Visit to a state uniform works. They sew welted back pockets into police and fire service trousers, mostly by hand-guided machine, and quality varies from one operator to the next. They will tender for automatic pocket welting machines. The operator lays up the work; the machine sews, slits, cuts the corners and stacks the panel.

**Work**
- Straight pockets 40 to 200 mm long, seams 10 mm apart (fixed by the pattern), 2.5 mm stitches. Some have flaps, up to 150 mm long and 50 mm deep.
- Panels up to 1.2 m long, 0.4 m wide and 1 kg. The pocket lies within 120 mm of the waist edge.
- 1,800 pockets in an eight-hour shift, two shifts a day, one operator per machine.

**Site**
- Floor space 2.4 m wide by 1.8 m deep. The goods lift door is 1.25 m wide; attachments may come off for the move.
- At most 320 kg, and it must roll into place.
- Standing work, with the surface 850 to 1,000 mm above the floor.
- 220 V single phase, 500 W mean draw. Air at 0.6 MPa through an 8 mm hose.
- Lint everywhere. Oil on the cloth means a rejected garment.

**Tender conditions**
- ISO 10821 and IEC 60204-31.
- The operator must be able to stop the machine with both hands on the cloth. Restarting must take a deliberate act. Passers-by must be kept clear of the stacking motion.
- Bobbins change without tools; needles and blades with hand tools.
- Bearings and needles must be available from several suppliers.

Price is scored, but so is reliability: aim for the middle of the market. We expect to build 300 a year.

We build industrial sewing equipment. There is no money for moulds or press tools, and our edge-finishing machine takes only small pieces. Anything larger is finished by hand, so keep that list short.

# The design

**What sixteen seconds allow**

1,800 pockets in 28,800 s gives 16 s each. At 3,000 stitches a minute and 2.5 mm, cloth runs at 125 mm/s, so a 200 mm pocket sews in 1.6 s. I allow about 8 s for the whole machine cycle, which leaves 8 s for laying up. Both are estimates to be tested.

**Two needles, one pass**

One needle sewing two passes would fit the time. But the cloth would shift sideways between seams, and any play in its clamps would show in the 10 mm spacing. Two needles in one steel holder fix the spacing, and a knife slits between them in the same pass.

The knife makes 1,500 strokes a minute, so cloth advances 5 mm per stroke. At the bottom of its 10 mm stroke the blade is 5.8 mm long at the plate's surface, so the cuts overlap by 0.8 mm. About 0.18 kg moves with it: ½ × 0.18 × 0.005² × 157² = 0.06 N m, against the stepper's 0.25 N m.

**Holding the panel, welt and flap together**

Feed dogs would let the layers creep. Instead, two sponge-soled feet, 320 mm long, clamp the panel and a carriage draws it. A ruler with a sole 18.6 mm wide presses the welt strip down. Folding plates close 5 mm to turn the strip over the sole. The ruler floats 3 mm on two pins in ball bushes, so it rides up on thick work. Rocking shoes 180 mm long hold the flap, and there is 59 mm from needle to foot bridge for its depth.

Each foot hangs on a 20 mm thick 7075 arm. A 32 mm cylinder at 0.5 MPa gives 402 N, so the foot presses with 402 × 150/540 = 112 N. Bending at the cylinder pin is 112 × 390 = 44 N m, about 22 MPa in the 25 × 20 mm section. Stiffness matters more: the arm's slope tilts the foot about 1.8 mm over its length. One bridge screw therefore has an 8.2 mm hole, and the foot is set flat under load.

Bronze washers guide each arm 193 mm ahead of its pivot. With 0.1 mm play a side at both places, the foot's middle can wander nearly 0.5 mm to either side.

**Feeding without a needle feed**

A 10 mm lead ball screw would need 4,500 rpm for the 750 mm/s return, above the speed that catalogues allow against whipping, about 4,000 rpm, for a 16 mm screw 700 mm long with one end fixed and the other supported. A toothed belt with a 20-tooth pulley moves 100 mm a turn and needs 450 rpm. The carriage runs on two blocks on a size 20 rail, with 550 mm of travel. Rubber buffers meet steel plates at both ends, with 9 mm of rail left beyond the blocks.

The needles are in the cloth for about half of each turn. The carriage speed swings 60% in step, so the cloth moves a little under 1 mm in that time. The needle slots are 4.5 mm long.

This is the tightest axis. I estimate 9.7 kg moving, including panel and rotor inertia: 9.7 × 0.075 × 314 = 228 N. Cloth drag adds perhaps 45 N, which makes 273 N. The motor gives 188 N at its running rating and 283 N at its holding torque, so 3,000 stitches a minute isn't shown: the maker's curve must give its torque at 75 to 120 rpm. If it falls short, 2,300 stitches a minute cuts the peak to 134 + 45 = 179 N and costs 0.5 s per pocket.

**The sewing head**

Arm and bed are sand-cast iron. 300 a year repays patterns, and a weldment would need stress relief before boring. The arm has walls of about 8 mm, 1.5° draft and one core; only working faces, seats and holes are machined.

A 1.8 N m servo sits directly on the main shaft. The needle bar is hollow, which saves 41 g. With about 0.13 kg moving, inertia torque is ½ × 0.13 × 0.0172² × 314² = 1.9 N m. It alternates, and the motor's peak is 5.4 N m. A 1:1 belt and 1:2 bevel pairs turn the hooks.

Wicks from an 80 ml tank feed the needle drive and hooks. Ball bearings are sealed, and the bevel gears run in grease inside nylon cases. Those are sintered from powder, since 600 a year must do without a mould.

**Corners cut from below**

A single V-knife would have to turn round and the cloth be moved between cuts. I use two knives: one fixed, one on a lead screw, spaced 35 to 220 mm. Each rises 45 mm with 314 N. The O1 blades have slotted screw holes, so each cut can be set to end just inside its seam.

**Stacking a 1.2 m panel**

A flat tray beside the table would take the width to about 2.27 m, leaving 0.13 m for its guard and transfer. A bar stacker folds the panel over a padded bar instead. Rollers run the panel out, a swing carries it across, a grip bar throws it over, and a holding bar keeps the pile. A fixed hoop guards the bars' sweep beyond the padded bar from the front and the left. The stacker's four M8 bolts let it come off for the lift.

**Stand, sheet and small parts**

The stand is welded S235 tube and sheet on four braked castors, with two levelling feet. The seats for head, gantries and corner knives are drilled in one jig after welding, so weld distortion does not shift their holes. Gantry legs start 190 mm right of the needles, clear of the waist edge. Most brackets and levers are laser-cut, then bent or drilled; round pins and spacers are turned. Ten sheet and plate pieces are too large for the tumbler and are brushed by hand. The door, the oil pan, the table's steel plates, gantries, casting faces and sawn ends would join them, so the blanks for door and oil pan, plates, gantries and sawn lengths are bought deburred, and casting edges are chamfered during machining.

**Power, air and the stop**

Besides the small one in a marking light, five motors do the measured or continuous moves; seventeen air cylinders do the short ones. Twelve air tubes roll with the carriage and eight go to the head, binder and rollers. The stacker's valves ride on its swing, so one air hose and one control lead feed the stacker from the stand.

The knee switch opens two channels of a safety relay. That dumps the air at once and has the control board halt the motors; 0.2 s later, delayed contacts drop the contactor and remove servo torque. A separate button resets it.

**Building and servicing**

Weld and coat the stand; fit control box, treadle, corner knives and table. Build and time the head on the bench, then bolt and dowel it down. Gantries, carriage, binder, rollers and stacker follow, then leads and tubes. Bobbins lift out once their magnetic lids are off. Needles and centre knife are held by small screws.

**Check against the brief**

- Pocket 40 to 200 mm: met, 35 to 220. Seam spacing 10 mm: met.
- Stitch length 2.5 mm: to be tested with the feed at full speed, once its motor's torque curve covers the peak force or the speed is cut.
- Flaps 150 × 50 mm: met, 180 mm shoes and 59 mm of depth.
- Panel size: missed for the largest. 1 kg: to be tested. The waist edge clears the gantry legs, but the rear corner of a wide panel can meet the carriage's hose loom, which lies about 7 mm above the plate. The long end hangs at most about 0.13 m above the floor even before run-out. A smooth tray must keep it off the floor, and the loom must be led clear of the cloth. The tray's place beside the foot valve and the stacker's sweep, and the loom's path past the one that rises to the head, have still to be worked out.
- 1,800 a shift, two shifts: to be tested.
- Floor space: met as drawn, 2.15 × 1.60 m including hoop and hoses. The missing guards, tray and opened gate may add at most 0.25 m of width and 0.20 m of depth.
- Lift door: met, 1.11 m with the stacker off.
- Mass: met by estimate as drawn, 270 kg; the guards, gate, tray, longer knee rod, check valves and cone stand share the 50 kg that remain, and their weights must be added up. Weigh the first machine. Rolling into place: to be tested.
- Work height: met, 920 mm.
- 220 V and air: met; the inlet regulator sets 0.5 MPa. Mean draw of 500 W: to be measured.
- Clean cloth and lint: to be tested. A hand valve blows lint off the hooks.
- ISO 10821 and IEC 60204-31: to be tested. The marking lasers are class 2 modules of 1 mW, since 5 mW could hurt eyes; try whether their lines show on the cloth.
- Stop with hands on the cloth: missed. The knee pad is about 570 mm right of the treadle's centre, while a 0.4 m thigh held straight out sideways reaches about 500 mm. A longer, stiffer knee rod must bring it closer, to about 235 mm: from a hip 100 mm out, the thigh reaches 100 + 400 × sin 20° = 237 mm when it is turned out 20°. The rod's shape and the path of the pad's lead have still to be worked out; try it with short operators. Deliberate reset: met.
- Passers-by: missed at the rear, where the swing frame and grip arm move outside the hoop, and at the front, where the bars cross an open gap of about 0.2 m between table and hoop; guards must be added at both, the front one with a narrow slot beside the table, through which the hanging cloth is drawn; try it with thick panels. The hoop itself is a single rail, to be judged against the standard. It can be reached over or ducked under, so upright mesh must close the space above and below it, sized from its distance to the bars, with an interlocked gate for taking off the pile. The gate must open only with the swing at rest and then hold back the stacker's next cycle, but leave the air on, which keeps the swing up and lets the foot valve raise the holding bar. The model that follows has neither these guards and their gate, nor the longer knee rod, nor the tray and the loom's new path, nor the check valves and the thread cone stand named below, and its release waits for them all.
- Tool-free bobbins: met. Needles and centre knife: met. Corner and trimmer blades: to be tested; the corner blades' screws sit just above the door opening. Draw a short key's path to them before release; failing that, the knife unit must come down for a change of blades.
- Bearings and needles: met, standard sizes. The frameless motor is more specialised.
- No moulds or press tools: met, though the castings need patterns, and rubber and foam need steel-rule dies.
- Short list of hand finishing: met with the ten brushed pieces. The door, the oil pan, the table's steel plates, sawn ends, gantries and casting faces would add to them, but come deburred or are chamfered during machining, at a price still to be asked.
- Price: not costed; quotes must show whether it lands in the middle of the market.
- Reliability: not shown; the lives of bearings, belts and blades at 3,600 pockets a day must be calculated, then proved on a long run.

No axis has a brake. If a stop removed the servo's torque at once, the main shaft would run down freely, so the safety relay's delayed contacts leave the servo 0.2 s to brake it. I estimate 0.0006 kg m² turning with the shaft, which 1.8 N m stops in 0.0006 × 314 / 1.8 = 0.1 s. Should the control board hang, the needles and the feed can run on for those 0.2 s, the feed by up to 0.15 m, and the shaft then runs down freely, as it still does when the main switch is turned off. After any stop the raised clamps, binder, stacker swing and holding bar can sink. Braking, run-down and sinking need measuring. If the free run-down lasts too long for ISO 10821, a contact must short the servo's windings through resistors once its torque is off. Pilot-operated check valves must hold up all that can sink; the room for them, their pilot lines and a way to let out the trapped air have still to be worked out. The thread cone stand still has to be added, where its threads clear the touch panel and the operator's hands.

design.py (build123d, millimetres) builds the pieces and their assembly, and ends with product, the parts list, where each made piece names the folder of its shop programs. Part 1 of 7:

FILE: design.py
"""Automatic pocket welting machine: twin-needle head, clamp carriage, binder, corner knives, rollers and bar stacker.

X points to the operator's right, Y along the feed, Z up. Pieces of the stand and the stacker are drawn from the floor
datum under the needles, pieces on the table from the needle datum on the sewing plates, repeated pieces from their own axis.
"""

import functools
import math
from collections import defaultdict
from contextlib import contextmanager

from build123d import *


UP, DOWN, RIGHT, LEFT, BACK, FRONT = (0, 0, 1), (0, 0, -1), (1, 0, 0), (-1, 0, 0), (0, 1, 0), (0, -1, 0)
SIDES = (1, -1)
SEW_HEIGHT = 920
FLOOR, TABLE = Location(), Location((0, 0, SEW_HEIGHT))
AIR_PRESSURE = 0.5  # MPa
PLAY = 0.2  # at each side of an eye on its pin
RUNNING = 0.04  # comes off the shaft
TIGHT = 0.01  # of a ball bearing, in its seat and on its shaft
RELIEF = 0.02  # comes off a shaft outside its bearing seats
FLAT, LEAD_IN = 0.5, 0.5  # depth of a shaft's flat under a set screw; chamfer of a shaft's end or a bearing's seat
EDGE_BREAK = 0.3  # of cut edges that a hand or the cloth meets
PLATED = 0.06  # comes off a bar that is plated, and that clamps slide on

S235, S355, DC01, C45, SHAFT = "mild steel S235", "structural steel S355", "steel DC01", "steel C45", "hardened shaft steel"
ALU, STAINLESS, IRON, TOOL = "aluminium 6061-T6", "stainless steel 304", "cast iron", "tool steel O1"
FREE_CUTTING, BRONZE, LIGHT_ALLOY, SPRING = "free-cutting steel 11SMnPb30", "phosphor bronze", "aluminium 7075-T6", "spring steel"
WHITE, GREY, YELLOW = "#dedfe1 paint", "#9a9da1 paint", "#e8d52a paint"
NICKEL, SILVER, BLACK, DARK = "nickel", "aluminium", "black plastic", "blackened steel"
CUT = Mode.SUBTRACT


# ---------------------------------------------------------------- features


def facing(at, way, x_dir=None):
    """A place at a point, its z axis along way."""
    return Plane(origin=at, z_dir=way, x_dir=x_dir).location


def turned_about(at, axis, angle):
    return Location(at) * Location((0, 0, 0), axis, angle) * Location(at).inverse()


def point(place, *xyz):
    return (place * Location(xyz)).position


def heading(place, way):
    return point(place, *way) - place.position


def polar(centre, radius, angle):
    return centre[0] + radius * math.cos(math.radians(angle)), centre[1] + radius * math.sin(math.radians(angle))


def bearing_of(a, b):
    return math.degrees(math.atan2(b[1] - a[1], b[0] - a[0]))


def about(middle, width):
    return middle - width / 2, middle + width / 2


def outline(corners):
    """A face through corners (u, v), or (u, v, radius) where it is rounded."""
    spots, runs = [Vector(*c[:2]) for c in corners], []
    for k, corner in enumerate(corners):
        here = spots[k]
        if len(corner) > 2 and corner[2]:
            a, b = (spots[k - 1] - here).normalized(), (spots[(k + 1) % len(spots)] - here).normalized()
            half = math.radians(a.get_angle(b)) / 2
            leg, crown = corner[2] / math.tan(half), corner[2] / math.sin(half) - corner[2]
            runs.append((here + a * leg, here + (a + b).normalized() * crown, here + b * leg))
        else:
            runs.append((here,))
    edges = [Edge.make_three_point_arc(*run) for run in runs if len(run) == 3]
    edges += [Edge.make_line(a[-1], b[0]) for a, b in zip(runs, runs[1:] + runs[:1]) if (a[-1] - b[0]).length > 1e-6]
    return Face(Wire(edges))


def oblong(u, v, radius=0):
    return outline([(u[0], v[0], radius), (u[1], v[0], radius), (u[1], v[1], radius), (u[0], v[1], radius)])


def link(a, b, ra, rb=None):
    """A face round two eyes."""
    rb = rb or ra
    along, lean = bearing_of(a, b), math.degrees(math.acos((ra - rb) / math.dist(a, b)))
    ends = [[polar(a, ra, along + t) for t in (lean, 180, -lean)], [polar(b, rb, along + t) for t in (-lean, 0, lean)]]
    return Face(Wire([*(Edge.make_three_point_arc(*end) for end in ends), Edge.make_line(ends[0][2], ends[1][0]), Edge.make_line(ends[1][2], ends[0][0])]))


def slab(axis, span, face, mode=Mode.ADD):
    """Extrudes a face, or its corners, over span along an axis. It is drawn in (y, z) for x, (x, z) for y and (x, y) for z."""
    low, high = sorted(span)
    plane = {"x": Plane.YZ.offset(low), "y": Plane.XZ.offset(-high), "z": Plane.XY.offset(low)}[axis]
    extrude(plane * (outline(face) if isinstance(face, list) else face), high - low, dir=plane.z_dir, mode=mode)


def block(x, y, z, radius=0, mode=Mode.ADD):
    slab("z", z, oblong(x, y, radius), mode)


def boss(axis, span, d, *centres, mode=Mode.ADD):
    for centre in centres or [(0, 0)]:
        slab(axis, span, Face(Wire.make_circle(d / 2, Plane(origin=centre))), mode)


def hole(axis, span, d, *centres):
    boss(axis, span, d, *centres, mode=CUT)


def box_tube(axis, span, u, v, wall):
    slab(axis, span, oblong(u, v, 1.5 * wall))
    slab(axis, span, oblong((u[0] + wall, u[1] - wall), (v[0] + wall, v[1] - wall), 0.5 * wall), CUT)


def lathe(profile, place=FLOOR, mode=Mode.ADD):
    """Revolves corners (radius, z) about the z axis of a place."""
    revolve(place * (Plane.XZ * outline(profile)), Axis(place.position, heading(place, UP)), mode=mode)


def sleeve(bore, d, length, edge=0.4):
    r, big = bore / 2, d / 2
    lathe([(r, 0), (big - edge, 0), (big, edge), (big, length - edge), (big - edge, length), (r, length)])


def folded(axis, span, line, t, radius=None):
    """Bent sheet: one face follows line, the metal lies to its left (to its right if t is negative)."""
    spots, near, far, inner = [Vector(*p) for p in line], [], [], radius or abs(t)
    ways = [(b - a).normalized() for a, b in zip(spots, spots[1:])]
    for here, a, b in zip(spots, ways[:1] + ways, ways + ways[-1:]):
        there, turn = here + Vector(-a.Y - b.Y, a.X + b.X) * (t / (1 + a.dot(b))), a.cross(b).Z * t
        radii = (0, 0) if abs(turn) < 1e-9 else (inner + abs(t), inner)[:: 1 if turn > 0 else -1]
        near.append((here.X, here.Y, radii[0]))
        far.append((there.X, there.Y, radii[1]))
    slab(axis, span, near + far[::-1])


def brush(part, t, size):
    """Breaks the cut edges of a sheet or plate of thickness t. With a size of 0 it stays as the laser leaves it."""
    cut = part.faces().filter_by(lambda face: 2 * face.area < t * sum(edge.length for edge in face.edges()))
    if size:
        chamfer(set(cut.edges()) & set((part.faces() - cut).edges()), size)


def bent_tube(corners, radius, d, wall=0):
    with BuildLine() as path:
        FilletPolyline(*corners, radius=radius)
    with BuildSketch(Plane(origin=corners[0], z_dir=Vector(corners[1]) - Vector(corners[0]))) as ring:
        Circle(d / 2)
        if wall:
            Circle(d / 2 - wall, mode=CUT)
    sweep(ring.sketch, path.wire())


def hexagon(across_flats):
    return outline([polar((0, 0), across_flats / math.sqrt(3), 60 * k) for k in range(6)])


# ---------------------------------------------------------------- screws and their holes

CAP, BUTTON, SUNK, SET, WOOD, PAN, PIVOT = "ISO4762", "ISO7380", "ISO10642", "ISO4026", "WOOD", "TAPPING", "ISO 7379"
PITCH = {3: 0.5, 4: 0.7, 5: 0.8, 6: 1, 8: 1.25, 10: 1.5, 12: 1.75}
CLEARANCE = {3: 3.4, 4: 4.5, 4.2: 4.5, 5: 5.5, 6: 6.6, 8: 9, 10: 11, 12: 13.5}
HEADS = {CAP: {3: 5.5, 4: 7, 5: 8.5, 6: 10, 8: 13}, BUTTON: {3: 5.7, 4: 7.6, 5: 9.5, 6: 10.5}, PAN: {4.2: 8},
         SUNK: {3: 6.72, 4: 8.96, 5: 11.2}, WOOD: {3: 6, 4: 8}, PIVOT: {5: 8, 6: 10, 8: 13, 12: 18}}
DRILL_POINT = 0.3  # of the diameter
RIVET_NUTS, RIVET_NUT_BULGE = {4: (6.1, 10.5), 5: (7.1, 12), 6: (9.1, 14.5)}, 4  # hole and length; the thread begins behind the bulge
CLINCH_HOLE = 5.4  # M4


def pivot_thread(d, length):
    """Size and length of the thread beyond the shoulder of a shoulder screw: ISO 7379 from 6 mm up."""
    return {5: (4, 4 if length < 8 else 6), 6: (5, 9.5), 8: (6, 11), 12: (10, 16)}[d]


class Screws:
    """Screws of one size: each bears on its seat and points along way. Those in moving pieces are set with threadlocker."""

    def __init__(self, kind, d, length, way=DOWN, *seats):
        self.kind, self.d, self.length = kind, d, length
        self.thread, extra = pivot_thread(d, length) if kind == PIVOT else (d, 0)
        self.reach = length + extra
        self.places = [facing(seat, -Vector(way)) for seat in seats]

    def at(self, *places):
        moved = Screws(self.kind, self.d, self.length)
        moved.places = [place * own for place in places for own in self.places]
        return moved

    def threads(self, grip=0, depth=None):
        """The tapped holes that a bought unit has for them, beyond what they clamp."""
        end = grip + depth if depth else self.reach + (0 if self.kind == SET else 1.5 * PITCH[self.thread])
        ends = [(point(own, 0, 0, -grip), point(own, 0, 0, -end)) for own in self.places]
        return [{"male": False, "d": self.thread, "pitch": PITCH[self.thread], "from": a, "to": b} for a, b in ends]


class WallScrews(Screws):
    """Screws that pass through what they clamp into nuts set in a thin wall: clinch nuts in a sheet, else rivet nuts."""

    def __init__(self, kind, d, length, grip, way, *seats, sheet=None):
        super().__init__(kind, d, length, way, *seats)
        self.grip, self.sheet, self.hole = grip, sheet, CLINCH_HOLE if sheet else RIVET_NUTS[d][0]

    def walls(self, *places):
        return [seat * Pos(0, 0, -self.grip) for seat in self.at(*places or [FLOOR]).places]


def bores(places, profile):
    for place in places:
        lathe([(0, profile[0][1]), *profile] + ([(0, profile[-1][1])] if profile[-1][0] else []), place, CUT)


def blind(place, d, depth):
    bores([place], [(d / 2, 0), (d / 2, -depth), (0, -depth - DRILL_POINT * d)])


def clear(*groups, sink=0):
    """Clearance holes, countersunk where the head asks for it; sink adds a counterbore over the seat."""
    for s in groups:
        r, head = (s.d if s.kind == PIVOT else CLEARANCE[s.d]) / 2, HEADS[s.kind][s.d] / 2
        mouth = [(head, 0), (r, r - head)] if s.kind in (SUNK, WOOD) else [(head + 0.75, sink), (head + 0.75, 0), (r, 0)] if sink else [(r, 0)]
        bores(s.places, [*mouth, (r, -s.length)])


def tap(part, *groups):
    """Tapped holes: blind, with the tap drill going deeper, where there is metal enough, else through."""
    for s in groups:
        r, pitch = s.thread / 2, PITCH[s.thread]
        full, core = s.reach + 1.5 * pitch, r - pitch / 2
        drilled = full + 2 * pitch
        for place in s.places:
            if s.kind == SET:
                bores([place], [(r, 12), (r, -s.length - 2)])
            elif part.solid().is_inside(point(place, 0, 0, -drilled - 2 * DRILL_POINT * core - 1.5)):
                bores([place], [(r, 0), (r, -full), (core, -full), (core, -drilled), (0, -drilled - 2 * DRILL_POINT * core)])
            else:
                bores([place], [(r, 0), (r, -drilled - s.thread)])


def nut_holes(*groups, places=()):
    for s in groups:
        bores(s.walls(*places), [(s.hole / 2, 0), (s.hole / 2, -4)])


def pilot(*groups):
    """Pilot holes for screws that cut their own thread in wood."""
    for s in groups:
        for place in s.places:
            blind(place, round(0.7 * s.d, 1), s.length - 1)


def stud(d, length, start=(0, 0, 0), way=DOWN):
    return [{"male": True, "d": d, "pitch": PITCH[d], "from": start, "to": Vector(start) + Vector(way) * length}]


# ---------------------------------------------------------------- sizes

# Stand
TUBE, TUBE_WALL = (40, 60), 3
RAIL_X, RAIL_Y, RAIL_Z = (-180, 635), (-212, 872), (115, 195)  # low rails, 50 x 80
LEG_X, LEG_Y, POST_Y = (-205, 620), (-210, 35), (490, 550)  # left faces of the two sides
TOP_Z, TOP_FRONT, CAP_T = (840, 900), -594, 3
BEARER_X = (LEG_X[0] + TUBE[0], LEG_X[1])
TABLE_BEARER_Y, HEAD_BEARER_Y, REAR_BEARER_Y = -320, (-100, 80), 520
GANTRY_BEARER_X, GANTRY_Y, GANTRY_T = (215, 395), (320, 835), 15
CROSS_Y, CROSS_Z = (-5, 815), (115, 135)
CASTOR_Y, CASTOR_HEIGHT, CASTOR_WHEEL, CASTOR_TRAIL = (-172, 835), 107, 75, 32
CASTOR_SWIVELS = (200, 40, 238, 60)
FOOT_X, MOUNT_Y, MOUNT_TOP = (-122, 585), (550, 680), 258
BOX_RAIL_Z = (330, 755)
BED_BOLT_X = (-80, 445)
TOP_WALL = TOP_Z[1] - TUBE_WALL  # screws bear on it from inside the tubes
BED_BOLTS = Screws(CAP, 8, 16, UP, *[(x, y, TOP_WALL) for x in BED_BOLT_X for y in HEAD_BEARER_Y])
BED_DOWELS = [(x + 12, y) for x, y in zip(BED_BOLT_X, HEAD_BEARER_Y)]  # the seats of head, gantries and corner knives are drilled in one jig after welding
WELL_SCREWS = WallScrews(BUTTON, 5, 12, 2, DOWN, *[(x, y, TOP_Z[1] + 2) for x, y in ((503, HEAD_BEARER_Y[0]), (600, HEAD_BEARER_Y[1]))])
OIL_PAN_X, OIL_PAN_Y, OIL_PAN_Z, OIL_PAN_T, OIL_PAN_TABS = (-66, 465), (-78, 58), (812, 899), 2, (90, 305)
OIL_PAN_SCREWS = WallScrews(BUTTON, 5, 12, OIL_PAN_T, UP, *[(x, y, TOP_Z[0] - OIL_PAN_T) for x in OIL_PAN_TABS for y in HEAD_BEARER_Y])
EDGE_BRACKET_Y, HAND_VALVE_AT = (-510, -130), (LEG_X[0] + TUBE[0] / 2, -500, TOP_Z[0])
HAND_VALVE_STUD = WallScrews(CAP, 6, 12, 0, UP, HAND_VALVE_AT)
EDGE_BRACKETS = [Pos(0, y, 0) for y in EDGE_BRACKET_Y]
EDGE_BRACKET_SCREWS = WallScrews(BUTTON, 5, 12, 2, RIGHT, *[(LEG_X[0] - 2, y, 884) for y in (-35, 35)])
GANTRY_BOLTS = Screws(CAP, 8, 16, UP, *[(x, 0, TOP_Z[0] - TUBE_WALL) for x in GANTRY_BEARER_X])
TABLE_SCREWS = Screws(PAN, 4.2, 16, UP, *[(x, y, TOP_WALL) for x in (-130, 570) for y in (TABLE_BEARER_Y, REAR_BEARER_Y)], (-185, -430, TOP_WALL), (680, -520, TOP_WALL))
KNIFE_FRAME_Y, KNIFE_PLATE_T, KNIFE_SHIM = (100, 498), 10, 2  # the shim is picked to fill the gap to the rear bearer
KNIFE_INSIDE = (KNIFE_FRAME_Y[0] + KNIFE_PLATE_T, KNIFE_FRAME_Y[1] - KNIFE_PLATE_T)
KNIFE_FRAME_SCREWS = [WallScrews(CAP, 6, length, KNIFE_PLATE_T + shim, way, *[(x, y, z) for x in (-52, 52) for z in (-62, -38)])
                      for length, shim, way, y in zip((20, 25), (0, KNIFE_SHIM), (FRONT, BACK), KNIFE_INSIDE)]
DOOR_SCREWS = WallScrews(BUTTON, 5, 12, 1.5, RIGHT, *[(LEG_X[0] - 1.5, y, z) for y in (18, 506) for z in (722, 815)])
TREADLE_MOUNT_SCREWS = WallScrews(CAP, 6, 16, 3, DOWN, *[(x, CROSS_Y[0], 158) for x in (-75, 120)])
STACKER_BOLTS = Screws(CAP, 8, 30, DOWN, *[(-227, y + s * 14, MOUNT_TOP + 20) for y in MOUNT_Y for s in SIDES])
BOX_SCREWS = Screws(CAP, 6, 10, RIGHT, *[(LEG_X[1] - 2, y, z) for y in (200, 440) for z in BOX_RAIL_Z])
MANIFOLD_SCREWS = WallScrews(CAP, 5, 25, 14, UP, *[(x, REAR_BEARER_Y, TOP_Z[0] - 14) for x in (-92, 142)])
REGULATOR_SCREWS = WallScrews(CAP, 5, 16, 4, RIGHT, *[(LEG_X[1] - 4, y, 742) for y in (508, 532)])
AIR_BRACKET_SCREWS = WallScrews(BUTTON, 5, 12, 3, FRONT, *[(LEG_X[0] + 24, LEG_Y[1] + 3, z) for z in (410, 500)])
EARTH_SCREW, STAND_EARTH_AT = Screws(CAP, 4, 8, DOWN, (0, 0, 1.8)), facing((LEG_X[1], 110, BOX_RAIL_Z[1]), LEFT, BACK)
KNEE_ROD_AT, KNEE_FLANGE, KNEE_FLANGE_T = (-165, 540), 60, 6  # where it stands on the right leg
KNEE_FLANGE_SCREWS = WallScrews(CAP, 6, 20, KNEE_FLANGE_T, RIGHT, *[(LEG_X[1] - KNEE_FLANGE_T, KNEE_ROD_AT[0] + a * 20, KNEE_ROD_AT[1] + b * 20) for a in SIDES for b in SIDES])

# Control box and air supply
BOX_X, BOX_Y, BOX_Z, BOX_T = (410, LEG_X[1]), (172, 480), (312, 772), 2
BOX_BACK = BOX_X[1] - BOX_T
MODULES = {  # sold as; wide, high, deep; grams; the middles (y, z) of its copies
    "Servo drive": ("AC sewing servo drive 220 V 750 W, 4 A, 12 A peak, with brake resistor, safe torque off, solenoid outputs and sensor inputs", (60, 155, 150), 1300, [(214, 657)]),
    "Feed drive": ("closed-loop stepper drive 48 V 8 A", (50, 155, 97), 600, [(281, 657)]),
    "Stepper drive": ("stepper drive 48 V 4.2 A", (34, 125, 75), 260, [(y, 672) for y in (327, 365, 403)]),
    "Safety relay": ("dual-channel safety relay 24 V with monitored reset and feedback loop, 2 instant and 2 off-delayed make contacts 6 A, delay set to 0.2 s", (23, 110, 95), 200, [(440, 672)]),
    "Motor supply": ("power supply 220 V to 48 V 10 A", (50, 215, 115), 1100, [(209, 459)]),
    "Control supply": ("power supply 220 V to 24 V 4.5 A", (40, 165, 97), 480, [(266, 484)]),
    "Contactor": ("contactor 2 poles 220 V 16 A with mirror contact, coil 24 V", (45, 90, 80), 330, [(322, 397)]),
    "Mains filter": ("mains filter 250 V 10 A", (50, 90, 45), 250, [(381, 397)]),
    "Circuit breaker": ("circuit breaker 2 poles 250 V C10", (36, 90, 72), 220, [(436, 397)])}
BOARD, BOARD_AT = (160, 110, 1.6), facing((BOX_X[1] - 10, 380, 510), LEFT, FRONT)
BOARD_HOLES = [(a * (BOARD[0] / 2 - 5), b * (BOARD[1] / 2 - 5)) for a in (-1, 0, 1) for b in SIDES]
BOARD_SCREWS = Screws(CAP, 3, 10, DOWN, *[(*spot, BOARD[2]) for spot in BOARD_HOLES])
BOARD_PLUGS = {"supply": (69, -20), "contactor": (56, -44), "stop": (36, -42), "treadle": (15, -42), "home": (-13, -42), "pressure": (-32, -42), "panel": (-54, -42),
               "servo": (55, 42), "feed": (31, 42), "knife": (14, 42), "spacing": (-16, 42), "rollers": (-40, 42), "knives": (37.25, 29), "valves": (-69, 0), "stacker": (-55, 12), "lights": (-55, -14)}
LID_SCREWS = WallScrews(BUTTON, 4, 6, 1.5, RIGHT, *[(BOX_X[0] - 1.5, y, z) for y in (235, 420) for z in (BOX_Z[0] + 15, BOX_Z[1] - 15)], sheet=BOX_T)
BOX_INLETS = [(440, y) for y in (215, 275, 335, 395, 450)] + [(490, y) for y in (275, 335, 395)] + [(x, 455) for x in (475, 515)]  # grommets in the top
MAINS_INLET_AT = (520, 430)
EARTH_AT = {name: facing((BOX_BACK, 250, 350 + 14 * k), LEFT, BACK) for k, name in enumerate(("inlet", "stand", "motor", "lid"))}  # a stud for each wire
LID_EARTH_AT, LID_EARTH_SCREW = facing((BOX_X[0], 250, 392), RIGHT, BACK), WallScrews(CAP, 4, 6, 1.8, DOWN, (0, 0, 1.8), sheet=1.5)
SHEET_EARTH_SCREW = WallScrews(CAP, 4, 6, 1.8, DOWN, (0, 0, 1.8), sheet=2)
CLAMP_REGULATOR_AT = facing((38, 68, 435), RIGHT, BACK)
CLAMP_REGULATOR_SCREWS = Screws(CAP, 4, 10, UP, (0, 15, -3), (0, -15, -3))

# Treadle, knee switch and foot valve
TREADLE_PIVOT, CARRIER_SLOPE, TREADLE_REST, TREADLE_TRAVEL = (-8, -372, 84), 20, 4, 7
TREADLE_X, TREADLE_Y, TREADLE_TOP, TREADLE_T = about(0, 294), (-78, 135), 14, 2.5
CARRIER_X, CARRIER_TOP, BRACKET_FRONT = (-92, 92), -40, -158
HEEL_STOP_Y, TOE_Y, TOE_STOP_Y = -26, 75, 108
TREADLE_FOOT_Y, YOKE_HALF, YOKE_T, KNEE_ROD_D, KNEE_ROD_BEND = -38, 195, 5, 12, 24
TREADLE_SPRING = (20, 2.5)  # outside and wire
CARRIER_AT = Location(TREADLE_PIVOT) * Rot(CARRIER_SLOPE, 0, 0)
TREADLE_AT = CARRIER_AT * Rot(TREADLE_REST, 0, 0)
TREADLE_PINS = [Screws(PIVOT, 6, 6, (-s, 0, 0), (s * (TREADLE_X[1] + 6), 0, 0)) for s in SIDES]
YOKE_SCREWS = Screws(CAP, 5, 10, DOWN, *[(x, 0, CARRIER_TOP + YOKE_T) for x in (-9, 9)])
EAR_SCREWS, EARS = Screws(CAP, 5, 10, DOWN, *[(x, 0, CARRIER_TOP + 2 * YOKE_T) for x in (172, 186)]), [Rot(0, 0, turn) for turn in (0, 180)]
CARRIER_SCREWS = WallScrews(CAP, 6, 16, 5, BACK, *[(0, BRACKET_FRONT - 5, z) for z in (128, 143)])
CARRIERS = [Pos(TREADLE_PIVOT[0] + x, 0, 0) for x in CARRIER_X]
KNEE_AT, FOOT_VALVE_AT = (562, -285, 455), Location((-444, -278, 0), (0, 0, 3))

# Corner knives, from the needle datum
KNIFE_Y, POCKET_LENGTH, POCKET_RANGE = 150, 150, (35, 220)
KNIFE_LIFT, KNIFE_HALF_ANGLE, KNIFE_APEX, KNIFE_OFFSET = 45, 32, 7, 27.5
KNIFE_SEAT_Z, KNIFE_ROD_X, KNIFE_ROD_Z, KNIFE_LEAD = -85, 45, -218, 8
KNIFE_LIFTER = (66, 25, 80)
KNIFE_LIFTER_AT = facing((0, -KNIFE_OFFSET, KNIFE_SEAT_Z - 11), UP, RIGHT)  # from the knife's own line
KNIFE_LIFTER_SCREWS = Screws(CAP, 5, 35, FRONT, *[(x, 12.5, z) for x in (-26, 26) for z in (-70, -12)])
KNIFE_BLOCK_SCREWS = Screws(CAP, 4, 18, DOWN, *[(x, -4, 21) for x in (-23, 23)])
BLADE_SCREWS_AT, BLADE_SHIFT = ((22, -58), (22, -73)), 1  # the slots let a cut be set to end just inside its seam
KNIFE_NUT_SCREWS = Screws(CAP, 4, 12, FRONT, *[(x, 56, KNIFE_ROD_Z) for x in (-15, 15)])
KNIFE_ROD_SCREWS = [Screws(CAP, 6, 20, way, *[(s * KNIFE_ROD_X, y, KNIFE_ROD_Z) for s in SIDES]) for way, y in zip((BACK, FRONT), KNIFE_FRAME_Y)]
SPACING_SENSOR_AT = facing((-15, KNIFE_INSIDE[1], KNIFE_ROD_Z), FRONT)  # it senses the head of a screw of the nut
SPACING_MOTOR_AT = facing((0, KNIFE_FRAME_Y[0], KNIFE_ROD_Z), BACK, RIGHT)

# Table and what it carries, from the needle datum
TABLE_X, TABLE_Y, TABLE_Z, WELL_END = (LEG_X[0], 745), (-597, 625), (-20, -2), 640
PLATE_T, PLATE_X, PLATE_Y, KNIFE_SLOT = 2, (-163, 152), (-584, 622), (15, 135, 385)
THROAT, BOBBIN_LID, LID_GAP = ((-14, 14), (-94, 44)), (75, 44), 0.3
BOBBIN_D, BOBBIN_WAY, LID_MAGNET = 26, 28, (5, 2)  # the bobbin, and the opening that it lifts through
SHELF_X, SHELF_Y, SHELF_FLOOR, SHELF_LIP = (-138, 500), (-615, -345), -176, -150
LEFT_PLATE_SCREWS = Screws(WOOD, 3, 16, DOWN, *[(x, y, 0) for x, y in ((-140, -560), (-122, -535), (-140, -510), (-140, -200), (-140, 200), (-140, 590), (-45, 590))])
RIGHT_PLATE_SCREWS = Screws(WOOD, 3, 16, DOWN, *[(x, y, 0) for x, y in ((130, -560), (60, -550), (80, -520), (130, -200), (130, 200), (130, 590), (45, 590))])
EDGE_PLATE_SCREWS = Screws(WOOD, 3, 16, DOWN, *[(-180, y, 0) for y in (-560, -270, 20, 310, 590)])
SHELF_SCREWS = Screws(PAN, 4.2, 16, UP, *[(x, y, TABLE_Z[0] - 1.5) for x in (SHELF_X[0] - 14, SHELF_X[1] + 14) for y in (-530, -380)])
ISOLATOR_AT = facing((582, -568, -128), FRONT, RIGHT)
ISOLATOR_BRACKET_SCREWS = Screws(PAN, 4.2, 16, UP, *[(x, -545, TABLE_Z[0] - 2) for x in (552, 612)])
ISOLATOR_SCREWS = Screws(CAP, 4, 12, UP, *[(a * 34, b * 34, -5) for a in SIDES for b in SIDES])
CORD_GRIPS = {(10, 0): 7, (-10, 0): 7, (0, 18): 3}  # their places and leads
RESET_AT = facing((ISOLATOR_AT.position.X + 51, -528, -92), RIGHT, BACK)
ISOLATOR_EARTH_AT = facing((582, -566, -58), BACK, RIGHT)
PANEL_STAND_AT, PANEL_LEAN, PANEL_STAND_T, PANEL = Location((508, -290, TABLE_Z[1]), (0, 0, -43)), 12, 3, (172, 240, 34)
PANEL_AT = PANEL_STAND_AT * Pos(0, 36, 0) * Rot(90 - PANEL_LEAN, 0, 0)
PANEL_FOOT_SCREWS = Screws(PAN, 4.2, 16, DOWN, *[(x, 8, PANEL_STAND_T) for x in (-45, 45)])
PANEL_SCREWS = Screws(CAP, 4, 10, UP, *[(x, y, 0) for x in (-37.5, 37.5) for y in (75, 150)])  # VESA 75
TABLE_CABLE_HOLE, WELL_CABLE_HOLES = (596, -190), ((545, 32), (510, 32))

# Sewing head, from the needle datum
BED_X, BED_Y, BED_TOP, BED_UNDER = (-110, 480), (-114, 94), -2, -20
NOSE_X, NOSE_Z, NOSE_HALF, NOSE_FLOOR = (-36, 64), (85, 305), 52, 40
ARM_END, ARM_TOP, ARM_UNDER, ARM_HALF, PILLAR_X, PILLAR_HALF = 470, 284, 138, 54, (300, 338), 74
CAST_WALL, DRAFT = 8, 1.5
CREASE, CREASE_Z = 2.5, 245
MAIN_Z, HEAD_BELT, HEAD_PULLEY_TEETH = 215, 700, 24
BELT_BACK, BELT_TOOTH = 1.7, (3, 2.2)  # HTD 5M: the back, and the groove that grips a tooth
LOWER_Z = MAIN_Z - (HEAD_BELT - 5 * HEAD_PULLEY_TEETH) / 2 + 0.5  # the tensioner takes up 1 mm of belt
TENSIONER_AT, TENSIONER_THROW, TENSIONER_D, TENSIONER_X, IDLER_D = (21.5, 68), 8, 44, 396, 26  # the idler hangs under the plug's axis
GAUGE, NEEDLE_STROKE, CON_ROD, NEEDLE_TIP = 10, 34.4, 50, 14
CRANK_R, CRANK_X = NEEDLE_STROKE / 2, (24, 38)
ROD_X, LEVER_X, LEVER_BUSH, COUNTERWEIGHT_R = (9.7, 17.7), (19.85, 23.85), (8, 11, 6), 29.5
CUP_SEAT = 11.97  # R6, as a drawn cup of 12 needs in light alloy
TAKE_UP_ANCHOR, TAKE_UP_LINK, TAKE_UP_EYE = (16, 248), 30, (-80, 252)  # highest at 55 degrees, lowest at 280
TAKE_UP_LINK_X = (LEVER_X[0] - 4.7, LEVER_X[0] - 0.2)
KNIFE_BAR_Y, KNIFE_MOTOR_Z, KNIFE_THROW, KNIFE_TIP = 22, 370, 5, 4
HOOK_D, HOOK_GAP, HOOK_MEETS, SADDLE_SHIFT = 39, 0.1, 205, 5  # the point passes the needle at this angle; the shift reaches gauge 20
HOOK_X, BELT_X, HEAD_PULLEY = GAUGE / 2 + 0.5 + HOOK_GAP + HOOK_D / 2, (378, 393), HEAD_PULLEY_TEETH * 5 / math.pi
PULLEY_SET_X = BELT_X[1] + 6.5
BEVEL_TEETH, BEVEL_MODULE, BEVEL_FACE = (30, 15), 1.5, 8
MAIN_SHAFT = [(15 - RELIEF, 25, 42), (15 + TIGHT, 42, 53), (18 - RUNNING, 53, 459), (15 + TIGHT, 459, 504), (15 - RELIEF, 504, 547)]  # its lengths: size, start, end
LOWER_SHAFT = [(12 - RUNNING, -58, 425), (12 + TIGHT, 425, 433)]
MAIN_FLATS, LOWER_FLATS = [(25, 37), (394, 405), (534, 547)], [(-55, -40), (0, 15), (394, 405)]  # the long ones let the saddles shift
SADDLE_FLOOR, SADDLE_UNDER, GEAR_CASE_R, GEAR_CASE_X = -26, -42, 27, (-17.3, 13.5)
OPENER_REACH, OPENER_ANGLE, OPENER_THROW, OPENER_Z, OPENER_T = 24.5, 55, 0.8, (-25.4, -6.1), 1.5
OPENER_SHIM = (5, 10, 0.5)  # picked from 0.1 to 1 thick, to leave the bent opener 0.1 to 0.2 of end play
HOOK_SPACER, HOOK_SLEEVE = (13.5, 15.9, 4), (8.1, 10.5, 13.1)  # bore, outside, length; bore, ends, collar
OPENER_PINS = Screws(PIVOT, 5, 20, DOWN, (OPENER_REACH, 0, SADDLE_FLOOR + 20))
GEAR_CASE_SCREWS = Screws(CAP, 3, 10, UP, *[(-10, y, SADDLE_UNDER - 3) for y in (-33, 33)])
OIL_TANK_AT, OIL_WAY_AT, HOOK_WICKS_AT = (419, -44), (-18, 262), (380, -42)
KNIFE_WAY, NEEDLE_WAY, TRIM_STROKE, TRIM_SPACER = 1.5, (2, 4.5), 20, 17
LOWER_TRIMMER_AT, UPPER_TRIMMER_AT = Pos(0, -38, -4), facing((0, NOSE_HALF + TRIM_SPACER, 61), BACK, RIGHT)
TRIMMER_COVER, TRIMMER_ROD_AT = (16, 10), (0, -6.5)  # the cylinder is screwed on through its rod cover (wide, long), beside the rod and clear of the bore
TRIMMER_SCREWS = Screws(CAP, 3, 16, UP, *[(x, -TRIMMER_COVER[1] / 2, -13) for x in (-5, 5)])
LOWER_LEAF_T, UPPER_LEAF_T = 0.3, 0.5  # of the thread clamps
UPPER_LEAF_PRELOAD, UPPER_LEAF_LIP = 0.5, 25  # how far the catcher pushes the heel back; the slope that leads the threads in
TRIMMER_BLADE_SCREWS = Screws(SUNK, 3, 12, UP, *[(x, 5, -12.2) for x in (-3.5, 3.5)])
COUNTER_KNIFE_SCREWS = Screws(CAP, 4, 30, DOWN, *[(0, y, 4) for y in (-47, -59)])
THREAD_GUIDES = [facing((x, -NOSE_HALF, 112), FRONT, RIGHT) for x in (4, 38)]
TAKE_UP_GUARD_SCREWS = Screws(BUTTON, 4, 8, BACK, *[(sum(LEVER_X) / 2 + x, -NOSE_HALF - 1.5, 294) for x in (-6, 6)])
MAGNETS_AT = [[(s * 66, y) for y in (-25, 25)] for s in SIDES]
END_WALL_X, MOTOR_D, MOTOR_LENGTH = (415, 433), 106, 60
MOTOR_BORE, MOTOR_PILOT, HANDWHEEL = 80.08, 3, (64, 16)  # the bore that holds the stator also sits on the arm's spigot
TENSION_AT, SIGHT_GLASS_AT, PLUG_AT, OIL_CAP_X = [(49, z) for z in (215, 180, 145)], (432, 140), (372, 58), 325
PILLAR_BOLTS = Screws(CAP, 8, 30, UP, *[(x, y, BED_UNDER + 3) for x in (322, 454) for y in (-28, 28)])
PILLAR_DOWELS, DOWEL, DOWEL_SEAT = [(322, 0), (454, 0)], (6, 24), 14  # a round pin and a diamond pin
DIAMOND_LAND, DIAMOND_COLLAR = 1.5, (10, 2)  # the collar is caught between bed and arm
SADDLE_SCREWS = Screws(CAP, 5, 20, DOWN, *[(4, y, -9) for y in (-33, 33)])
THROAT_SCREWS = Screws(SUNK, 4, 10, DOWN, *[(0, y, 0) for y in (-87, 36)])
FACE_SCREWS = Screws(CAP, 5, 16, RIGHT, *[(NOSE_X[0] - 4.5, y, z) for y in (-24, 40) for z in (102, 291)])
MOTOR_SCREWS = Screws(CAP, 4, 60, LEFT, *[(ARM_END + MOTOR_LENGTH - 10, *polar((0, MAIN_Z), 45.5, a)) for a in (45, 135, 225, 315)])
KNIFE_BRACKET_SCREWS = Screws(CAP, 5, 12, DOWN, *[(30, y, NOSE_Z[1] + 3) for y in (2, 36)])
KNIFE_COVER_SCREWS = WallScrews(BUTTON, 4, 8, 1.5, DOWN, *[(44, y, 405.5) for y in (2, 42)], sheet=3)
KNIFE_SENSOR_STUD = Screws(CAP, 5, 11, DOWN, (43, KNIFE_BAR_Y, NOSE_Z[1] + 3))
KNIFE_MOTOR_AT = facing((58, KNIFE_BAR_Y, KNIFE_MOTOR_Z), LEFT, BACK)
CRANK_PIN_AT = (0, MAIN_Z + CRANK_R)
TAKE_UP_KNEE = polar(CRANK_PIN_AT, TAKE_UP_LINK, bearing_of(CRANK_PIN_AT, TAKE_UP_ANCHOR) + math.degrees(math.acos(math.dist(CRANK_PIN_AT, TAKE_UP_ANCHOR) / 2 / TAKE_UP_LINK)))
CRANK_PIN = Screws(BUTTON, 5, 25, RIGHT, (CRANK_X[0] - 16, *CRANK_PIN_AT))  # it clamps the hardened ring that rod and lever run on
KNEE_PIN = Screws(PIVOT, 5, 5, RIGHT, (LEVER_X[0] - 5, *TAKE_UP_KNEE))
ANCHOR_SCREW = Screws(BUTTON, 5, 35, RIGHT, (TAKE_UP_LINK_X[0] - 0.15, *TAKE_UP_ANCHOR))
ECCENTRIC_PIN = Screws(BUTTON, 5, 20, RIGHT, (18 - 10, KNIFE_BAR_Y, KNIFE_MOTOR_Z + KNIFE_THROW))
CRANK_SETS = Screws(SET, 6, 8, FRONT, (31, 7.5 - FLAT + 8, MAIN_Z)), Screws(SET, 6, 20, UP, (31, 0, MAIN_Z - 7.5 + RELIEF / 2 - 20))
TENSIONER_SET = Screws(SET, 6, 20, FRONT, (453, TENSIONER_AT[0] + (TENSIONER_D - RUNNING) / 2 + 20, TENSIONER_AT[1]))
IDLER_AT = (TENSIONER_AT[0], TENSIONER_AT[1] - TENSIONER_THROW)
TENSIONER_PIN = Screws(PIVOT, 8, 20, RIGHT, (TENSIONER_X - 20, *IDLER_AT))
ECCENTRIC_SET = Screws(SET, 5, 12, UP, (43, KNIFE_BAR_Y, KNIFE_MOTOR_Z - 16))  # its end tells the sensor that the knife is up
STUD_SET = Screws(SET, 6, 6, RIGHT, (-10 + RUNNING / 2, 0, 0))
NEEDLE_BAR_SET = Screws(SET, 3, 3, BACK, (0, -7 + RUNNING / 2, 65))
NEEDLE_SETS = Screws(SET, 3, 3, BACK, *[(s * GAUGE / 2, -4, 54) for s in SIDES])
KNIFE_BAR_SET = Screws(SET, 3, 3, FRONT, (0, KNIFE_BAR_Y + 7 - RUNNING / 2, 62))
KNIFE_SCREWS = Screws(BUTTON, 3, 6, RIGHT, (-0.5, 14, 41), (-0.5, 14, 49))
BINDER_PIVOT_AT = (38, 208)
BINDER_PIVOT = Screws(PIVOT, 12, 50, RIGHT, (-96, *BINDER_PIVOT_AT))
SIDE_PLATE_SCREWS = Screws(CAP, 6, 35, RIGHT, (-74, -40, 238), (-74, -40, 214), (-74, 38, 150))

# Gantry, carriage and clamps, from the needle datum
GANTRY_X, GANTRY_TOP, BEAM_Z = (-75, 190, 420), 275, (190, 230)
CARRIAGE_Y, FEED_RANGE, CARRIAGE_Z = 650, (-360, 190), (148, 160)
GUIDE_Y, GUIDE_BLOCK, BLOCK_Y = (115, 895), (44, 92), (530, CARRIAGE_Y)  # size 20 ball rail; two blocks take the clamps' pitching moment
CARRIAGE_ENDS, BUFFER, BUFFER_STUD = (480, 735), (25, 20), (6, 18)  # a rubber buffer on each end of the carriage plate meets a stop plate head on
STOP_PLATE_T, STOP_PLATE_W, STOP_PLATE_Z = 8, 60, (136, BEAM_Z[1])
BEAM_Y = [y + end + s * BUFFER[1] for y, end, s in zip(CARRIAGE_ENDS, FEED_RANGE, (-1, 1))]
FEED_PULLEY, FEED_BELT_X, FEED_PULLEY_Y = 20 * 5 / math.pi, (38, 63), (238, 888)
FEED_Z = CARRIAGE_Z[1] + FEED_PULLEY / 2 + BELT_BACK - 0.6
CHEEK_X, ARM_X, CLAMP_PIVOT_AT, CLAMP_LIFT = (22, 34), (44, 64), (715, 50), 3
CLAMP_GUIDE_AT, CLAMP_PLAY = (522, 68), 0.1  # each arm slides between two washers here, with this play at a side
CLAMP_WASHER = (8.1, 22, ARM_X[0] - CHEEK_X[1] - CLAMP_PLAY)  # bore, outside, length
CLAMP_RAM_AT = ((565, 135), (565, 38))
FOOT_Y, FOOT_LENGTH, FOOT_Z, FOOT_EDGE, BRIDGE_X = 175, 320, (3, 9), 20.5, (ARM_X[1], ARM_X[1] + 8)  # a flap 55 deep lies inside the bridge
FOLD_STROKE, FOLD_LIP, FOLD_SLOPE = 5, (GAUGE / 2 + 1.5, 5), 30  # the lip's edge when shut: just outside the needle, over the ruler's sole and the welt
PRESSER_X, PRESSER_PIVOT_AT, PRESSER_RAM_AT, PRESSER_LIFT = (14.2, 18.2), (300, 25), ((395, 40), (300, 52)), 10.5
SHOE_X, SHOE_LENGTH, SHOE_Z, SHOE_PIN_Z, SHOE_STOP, SHOE_ROCK = (18.6, 23.6), 180, (11.3, 14.3), 21, 25, 2.5  # the shoe rocks, to lie flat on a flap of any thickness
EYE_X = 26  # each flap eye looks down beside a shoe, just behind the flap as it is loaded
COVER_X, COVER_Y, COVER_TOP = (-84, 424), (300, 985), GANTRY_TOP + 2
BLUE_LINE, BLUE_FRONT = [(-58, COVER_TOP + 3), (-91, COVER_TOP + 3), (-188, 167), (-188, 128)], (226, 366)
FEED_MOTOR_AT, FEED_BRACKET_T = facing((84, FEED_PULLEY_Y[1], FEED_Z), LEFT, BACK), 4
FOLDER_AT = facing((BRIDGE_X[1] + 1, 0, FOOT_Z[1] + 10), LEFT, BACK)
BEAM_SCREWS = Screws(CAP, 6, 60, DOWN, *[(x, 0, GANTRY_TOP) for x in (-19, 19)])
ROLLER_ARM_SCREWS = Screws(CAP, 6, 40, DOWN, *[(x, 0, GANTRY_TOP + 30) for x in (62, 84)])
COVER_SCREWS = Screws(BUTTON, 6, 12, DOWN, *[(x, 0, COVER_TOP) for x in (120, 380)])
GANTRIES = [Pos(0, y, 0) for y in GANTRY_Y]
BELT_GUARD_X, BELT_GUARD_Y, BELT_GUARD_Z, BELT_GUARD_T = (37, 86), (204, 843, 930), 144.5, 1.5
BELT_GUARD_SCREWS = Screws(BUTTON, 5, 10, UP, (100, 0, BEAM_Z[1] - BELT_GUARD_T))
HEAD_LOOM_CLIP_AT, CARRIAGE_LOOM_CLIP_AT = facing((140, 0, BEAM_Z[1]), DOWN, RIGHT), facing((CHEEK_X[1], 700, 118), RIGHT, UP)
CLIP_STUD, HOME_TARGET = Screws(CAP, 5, 7, DOWN, (0, 0, 0)), Screws(CAP, 6, 10, DOWN, (-39, 727, CARRIAGE_Z[1]))  # the home sensor senses this screw's head
BLUE_SCREWS = WallScrews(BUTTON, 4, 8, 3, DOWN, *[(-70, y, COVER_TOP + 3) for y in (370, 565, 760, 955)], sheet=2)
GUIDE_HOLES, GUIDE_SCREW = range(GUIDE_Y[0] + 30, GUIDE_Y[1], 60), Screws(CAP, 5, 20, UP, (0, 0, BEAM_Z[0] - 9))
GUIDE_SCREWS = GUIDE_SCREW.at(*[Pos(0, y, 0) for y in GUIDE_HOLES])
BLOCK_SCREWS = Screws(CAP, 5, 16, UP, *[(x, y, CARRIAGE_Z[0]) for x in (-16, 16) for y in (-25, 25)])
BLOCKS = [Pos(0, y, 0) for y in BLOCK_Y]
FEED_BRACKET_SCREWS = Screws(CAP, 6, 16, DOWN, *[(x, y, BEAM_Z[1] + FEED_BRACKET_T) for x in (-16, 16) for y in (858, 900)])
BELT_CLAMP_SCREWS = Screws(CAP, 4, 16, DOWN, *[(68, CARRIAGE_Y + y, CARRIAGE_Z[1] + 8) for y in (-11, 11)])
CHEEK_SCREWS = Screws(CAP, 6, 25, DOWN, *[(0, y, CARRIAGE_Z[1]) for y in (588, 722)])
FOOT_SCREWS = Screws(SUNK, 4, 16, UP, *[(sum(BRIDGE_X) / 2, y, FOOT_Z[0]) for y in (-95, -52, 52, 95)])
BRIDGE_SCREWS_AT = [(FOOT_Y + y, 31) for y in (36, 76)]
FOLDER_SCREWS = Screws(CAP, 3, 25, BACK, *[(x, -10, z) for x in (-17, 17) for z in (-42, -16)])
FOLD_PLATE_SCREWS = Screws(SUNK, 3, 8, FRONT, *[(x, 9.9, 5.5) for x in (-16, 16)])
BUFFERS = [facing((0, y, sum(CARRIAGE_Z) / 2), way) for y, way in zip(CARRIAGE_ENDS, (FRONT, BACK))]
BEAM_ENDS = [Pos(0, y, 0) * Rot(0, 0, turn) for y, turn in zip(BEAM_Y, (180, 0))]
STOP_PLATE_SCREWS = Screws(CAP, 6, 20, FRONT, *[(x, STOP_PLATE_T, BEAM_Z[0] + 12) for x in (-18, 18)])
HOME_SENSOR_AT = (860, 204)

# Binder, flap sensors and marking lights, from the needle datum
SIDE_PLATE_X, BINDER_ARM_X, POST_X = (-74, -66), (-65.7, -55.7), (-66, -46)
BINDER_SWING, BINDER_HOLD_AT, BINDER_RAM_AT = 25, (-88, 80), ((210, 288), (38, 304))  # the cylinder's pins with the binder raised
RULER_Y, RULER_STEM, RULER_X, RULER_Z = (-355, -15), 46, about(0, 4), (1.5, 3)
RULER_FLOAT, HOLDER_Z, FLOAT_X, FLOAT_SPRING = 3, about(BINDER_HOLD_AT[1], 27), -8, (8, 1)  # the ruler rides up on thick work against a spring (outside, wire)
CARRIER_Z, SPRING_POCKETS = (49.5, HOLDER_Z[0] - RULER_FLOAT), (4, 16)
FLOAT_AT = [(FLOAT_X, BINDER_HOLD_AT[0] + y) for y in (-19, 19)]
BALL_BUSH = (8, 15, 24)  # LM8UU; each stands on a shoulder, which takes the spring's force
FLOAT_PINS = Screws(PIVOT, 8, 30, DOWN, *[(*at, HOLDER_Z[1]) for at in FLOAT_AT])
WELT = GAUGE / 2 - 0.7  # how far the sole reaches beyond each needle
LAMP_BAR_AT, SENSOR_SHAFT_AT, SENSOR_LEAN, SENSOR_SWING = (-72, 358), (-125, 303), 22, 20
SENSOR_LINK_X, SENSOR_RAM_X, SENSOR_RAM_AT = (-44, 50), 74, (-205, 325)
LIGHT_BAR_AT, LIGHT_BAR_Y, LIGHT_Y = (132, 382), (-392, -50), (-215, -252, -289, -326)
LIGHT_TILT = math.degrees(math.atan2(LIGHT_BAR_AT[0] + GAUGE / 2, LIGHT_BAR_AT[1]))  # they mark the left seam, and so shine past the raised right clamp
EYE_TILT, EYE_BEND = 44, (-11, -76)  # the eyes lean back from their plate
EYE_AT = Pos(0, *EYE_BEND) * Rot(EYE_TILT, 0, 0)
BINDER_RAISED = turned_about((0, *BINDER_PIVOT_AT), LEFT, BINDER_SWING)
SENSOR_AT = Pos(0, *SENSOR_SHAFT_AT) * Rot(-SENSOR_LEAN, 0, 0)
GUARD_SCREWS = Screws(BUTTON, 5, 12, RIGHT, *[(SIDE_PLATE_X[0] - 4, -94, z) for z in (150, 218)])
RAM_LUG_SCREWS = Screws(BUTTON, 5, 16, RIGHT, *[(SIDE_PLATE_X[0], y, 222) for y in (188, 212)])
LEAD_CLAMP_AT = (157, 212)
LEAD_CLAMP_SCREWS = Screws(CAP, 4, 16, RIGHT, *[(SIDE_PLATE_X[0] - 10, LEAD_CLAMP_AT[0] + y, LEAD_CLAMP_AT[1]) for y in (-13, 13)])
CLIP_SCREWS = Screws(BUTTON, 5, 8, RIGHT, *[(SIDE_PLATE_X[0], *at) for at in ((48, 162), (64, 162), (180, 136), (204, 136))])
BINDER_RAM_PINS = [Screws(PIVOT, 8, 10, RIGHT, (x - 10, *at)) for x, at in zip((SIDE_PLATE_X[1], BINDER_ARM_X[0]), BINDER_RAM_AT)]
HOLDER_SCREWS = Screws(SUNK, 5, 20, RIGHT, *[(BINDER_ARM_X[0], BINDER_HOLD_AT[0] + y, BINDER_HOLD_AT[1]) for y in (-10, 10)])
RULER_SCREWS = Screws(BUTTON, 5, 12, LEFT, *[(RULER_X[1], BINDER_HOLD_AT[0] + y, CARRIER_Z[0] + 5.5) for y in (-9, 9)])
POST_SETS = [Screws(SET, 6, 8, DOWN, (-56, LAMP_BAR_AT[0], LAMP_BAR_AT[1] + 18 - PLATED / 2)), Screws(SET, 5, 6, DOWN, (-56, SENSOR_SHAFT_AT[0], SENSOR_SHAFT_AT[1] + 12 - RUNNING / 2))]
SENSOR_PLATE_SCREWS = Screws(BUTTON, 4, 10, BACK, *[(x, -13, z) for x in (6,) for z in (-66, -120)])
EYE_SCREWS = Screws(CAP, 3, 16, FRONT, *[(0, 15, z) for z in (-14, -39)])

EYE_BRACKET_SCREWS = Screws(BUTTON, 4, 6, BACK, *[(x, -13, -63) for x in (-14, 14)])
SENSOR_RAM_PINS = [Screws(PIVOT, 6, 8, RIGHT, (SENSOR_RAM_X - 4, *SENSOR_RAM_AT)), Screws(PIVOT, 6, 16, LEFT, (SENSOR_RAM_X + 4, 0, -95))]
ANCHOR_SET = Screws(SET, 5, 6, DOWN, (SENSOR_RAM_X + 10, LAMP_BAR_AT[0], LAMP_BAR_AT[1] + 16 - PLATED / 2))
CROSS_SETS = [Screws(SET, 6, 6, UP, (LIGHT_BAR_AT[0], LAMP_BAR_AT[0], LAMP_BAR_AT[1] - 16 + PLATED / 2)), Screws(SET, 6, 6, DOWN, (LIGHT_BAR_AT[0], LAMP_BAR_AT[0], LIGHT_BAR_AT[1] + 14 - PLATED / 2))]
LIGHT_SETS = [Screws(CAP, 5, 10, DOWN, (0, 0, 18 - PLATED / 2)), Screws(SET, 4, 5, RIGHT, (-11, 0, -28))]

# Outfeed rollers, from the needle datum
ROLLER_AT, ROLLER_Y, ROLLER_D, TYRE_T, ROLLER_LIFT = (-227, 68), (280, 480), 126, 4, (-5, 4)  # the tyres meet the plate with 1 mm of stroke left
WORM_Z, WORM_RATIO, GEARBOX_Y, GEARBOX_TOP = ROLLER_AT[1] + 45, 5, (355, 405), 150
ROLLER_LIFTER_AT = facing((ROLLER_AT[0], 332.5, 180), DOWN, RIGHT)
ROLLER_LIFTER_SCREWS = Screws(CAP, 4, 35, FRONT, *[(x, 12.5, z) for x in (-20, 20) for z in (-42, -14)])
LIFT_PLATE_SCREWS = Screws(CAP, 4, 25, DOWN, *[(x, 0, 30) for x in (-20, 20)])
GEARBOX_SCREWS = Screws(CAP, 5, 22, DOWN, *[(ROLLER_AT[0] + x, y, GEARBOX_TOP + 15) for x in (-22, 22) for y in (366, 397)])
KNUCKLE_BOLTS = Screws(CAP, 8, 35, BACK, *[(x, GANTRY_Y[0] - 10, 311) for x in (-122, -98)])
KNUCKLE_BOSS = 22
KNUCKLE_BOSS_BOLT = Screws(CAP, 8, 35, BACK, (-130, GANTRY_Y[0] + 10 - KNUCKLE_BOSS, 275))
ROLLER_BRACKET_SCREWS = Screws(CAP, 6, 25, BACK, *[(-156, GANTRY_Y[0] + 10, z) for z in (272, 290)])
ROLLER_SET, ROLLER_HUB_SET = Screws(SET, 5, 6, LEFT, (12, 0, 13)), Screws(SET, 5, 6, RIGHT, (ROLLER_AT[0] - 12, 348, ROLLER_AT[1]))

# Stacker: points are (x, z) from the floor datum
STACKER_AXIS, STACKER_POST_Y, STACKER_POST_TOP, STACKER_BASE_Z = (-300, 505), (525, 675), 743, (MOUNT_TOP, MOUNT_TOP + 20)
SWING_Y, SWING_KNEE, GRIP_AXIS, GRIP_Y = (552, 572), (-480, 622), (-749, 635), 616
BAR_D, GRIP_BAR_D, BAR_FRONT, GRIP_BAR_FRONT = 25, 19, -20, 25  # the grip bar ends behind the edge plate's flare
REST_BAR_AT, GRIP_BAR_AT, STACK_BAR_AT, HOLD_BAR_AT = (-264, 872), (-264, 904), (-489, 832), (-478, 868)
REST_BAR_FOOT, STACK_ARM_Y, HOLD_AXIS, WIPER_AT = (-448, 637), 486, (-300, 720), (-570, 672)
SWING_RANGE, GRIP_RANGE, WIPER_RANGE, HOLD_RANGE = (0, 31), (0, 45), (0, 29), (-1.6, 35)  # rest bar and hold bar end on the pad
HOLD_Y, HOLD_AXLE_D, HOLD_BOSS = (703, 715), 20, 55
STACK_BAR_Y, WIPER_Y, WIPER_LINK_T = (-30, 505), (-46.5, 470), 4  # the outer faces of the wiper's links
HOOP_D, HOOP_SPLAY, HOOP_REACH, HOOP_ENDS = 22, 11.5, 778, ((-507, -23), (-487, 534))
WIPER_PIN, SWING_PIN, GRIP_PIN, HOLD_PIN = (-515, 688), (-607, 585), (-612, 664), (-412, 738)
STACK_ANCHOR, SWING_ANCHOR, GRIP_ANCHOR, HOLD_ANCHOR = (-495, 308), (-364, 326), (-400, 570), (-501, 570)
GRIP_SLOPE, STACK_SLOPE, REST_SLOPE = bearing_of(GRIP_AXIS, GRIP_BAR_AT), bearing_of(STACKER_AXIS, STACK_BAR_AT), bearing_of(REST_BAR_FOOT, REST_BAR_AT)
GRIP_COLLARS, GRIP_SLIT = (195, 243), (170, 192)  # along the telescopic tube

# Leads and air lines, from the floor datum
LEAD, GREY_LEAD, EARTH_LEAD, AIR = "black rubber", "#8e9094 rubber", "#9bb52a plastic", "#e6e8ea plastic"
CHASE_Y, CHASE_X = 648, 140  # behind the table's edge, and between the carriage and the gantries' legs
VALVE_X, VALVE_UNDER = [-74 + 18 * k for k in range(12)], TOP_Z[0] - 48


# ---------------------------------------------------------------- parts list and order of assembly

PIECES, MAKERS, PORTS, PLACES, BODIES = {}, {}, {}, defaultdict(list), {"frame": []}
JOINS, JOINTS, LOOPS, COUPLES, DRIVES, STOPS, SPRINGS, BENDS, CABLES, STEPS = [], [], [], [], [], [], [], [], [], [[]]


def listed(name, **entry):
    def enter(function):
        PIECES[name], MAKERS[name] = entry, functools.cache(function)
        MAKERS[name].piece = name
        return MAKERS[name]
    return enter


def made(name, material, finish, **more):
    return listed(name, folder=name.lower().replace(" ", "_").replace("-", "_"), material=material, finish=finish, **more)


def bought(name, sold_as, finish=None, grams=None, **more):
    return listed(name, bought=sold_as, **({"finish": finish} if finish else {}), **({"grams": grams} if grams else {}), **more)


def copy_of(maker, place, body="frame"):
    PLACES[maker.piece].append(place)
    name = f"{maker.piece}-{len(PLACES[maker.piece])}"
    BODIES.setdefault(body, []).append(name)
    return name


def step(names, way=UP, travel=40, **how):
    STEPS[-1].append({"put": list(names), **({} if {"path", "in_place"} & set(how) else {"from": Vector(way), "travel": travel}), **how})


def put(maker, place=FLOOR, way=UP, travel=40, body="frame", join=None, to=(), **how):
    """Sets a copy in its place, coming from way, and joins it to the copies named."""
    name = copy_of(maker, place, body)
    step([name], way, travel, **how)
    JOINS.extend([name, other, join] for other in to)
    return name


def weld(maker, place, way, *to, body="frame", travel=40):
    return put(maker, place, way, travel, body, "weld", to)


def unit(parts, way=UP, travel=40):
    """The parts (maker, place, body) of one bought unit go in together."""
    names = [copy_of(*part) for part in parts]
    step(names, way, travel)
    return names


def fasten(screws, *places, body="frame", travel=None, **how):
    for spot in screws.at(*places or [FLOOR]).places:
        step([copy_of(screw(screws.kind, screws.d, screws.length), spot, body)], heading(spot, UP), travel or screws.reach + 2, **how)


@contextmanager
def aside(name, way=UP, travel=60, **how):
    """What is put in here is built on the bench, and then goes in as one."""
    STEPS.append([])
    yield
    steps = STEPS.pop()
    STEPS[-1].append({"group": name, "steps": steps})
    step([f"@{name}"], way, travel, **how)


def joint(name, kind, on, moves, at, axis, span=None, **more):
    JOINTS.append({"name": name, "type": kind, "on": on, "moves": moves, "at": Vector(at), "axis": Vector(axis), **({"range": list(span)} if span else {}), **more})


def drive(name, by, rated, speed, peak=None):
    DRIVES.append({"joint": name, "by": list(by), "rated": round(rated, 2), "peak": round(peak or rated, 2), "speed": speed, "brake": False})


def on_table(x, y, z):
    return Vector(x, y, z + SEW_HEIGHT)


def copies(name):
    return [place * MAKERS[name]() for place in PLACES[name]]


# ---------------------------------------------------------------- standard parts


@functools.cache
def screw(kind, d, length):
    title = {CAP: "Cap screw M", BUTTON: "Button screw M", SUNK: "Countersunk screw M", SET: "Set screw M", WOOD: "Wood screw ", PAN: "Pan screw ", PIVOT: "Shoulder screw "}[kind]
    sold_as, more = f"{kind} {'M' * kind.startswith('ISO') }{d}x{length}", {}
    if kind == PIVOT:
        thread, extra = pivot_thread(d, length)
        series = "shoulder screw ISO 7379" if d > 5 and length >= 10 else "precision shoulder screw"
        sold_as, more = f"{series} {d} x {length}, M{thread} x {extra}", {"finish": "steel", "material": "steel", "threads": stud(thread, extra, (0, 0, -length))}

    @bought(f"{title}{d}x{length}", sold_as, **more)
    def make_screw():
        r, head = d / 2, HEADS.get(kind, {d: d})[d] / 2
        tip = [(r, 1.5 * d - length), (0.15, -length)] if kind == WOOD else [(r, 0.8 * d - length), (0.1 * d, -length)] if kind == PAN else [(r, 0.12 * d - length), (0.38 * d, -length)]
        top = {CAP: d, BUTTON: 0.55 * d, PAN: 0.75 * d, PIVOT: 0.7 * d}.get(kind, 0)
        if kind == PIVOT:
            r -= RUNNING / 2
            tip = [(r, -length), (thread / 2, -length), (thread / 2, 0.5 - length - extra), (thread / 2 - 0.5, -length - extra)]
        crown = ([(r, 0)] if kind == SET else [(head, 0), (r, r - head)] if kind in (SUNK, WOOD) else
                 [(0.4 * d, top), (0.9 * head, 0.4 * top), (head, 0.15 * top), (head, 0), (r, 0)] if kind in (BUTTON, PAN) else
                 [(0.9 * head, top), (head, 0.9 * top), (head, 0), (r, 0)])
        with BuildPart() as p:
            lathe([(0, top), *crown, *tip, (0, tip[-1][1])])
            slab("z", (top - 0.4 * d, top), hexagon(d * (0.8 if kind == CAP else 0.5)), CUT)
        return p.part
    return make_screw


@functools.cache
def nut(d):
    across, high = {5: (8, 4.7), 12: (18, 10.8)}[d]

    @bought(f"Nut M{d}", f"ISO4032 M{d}")
    def make_nut():
        with BuildPart() as p:
            slab("z", (0, high), hexagon(across))
            hole("z", (0, high), d)
        return p.part
    return make_nut
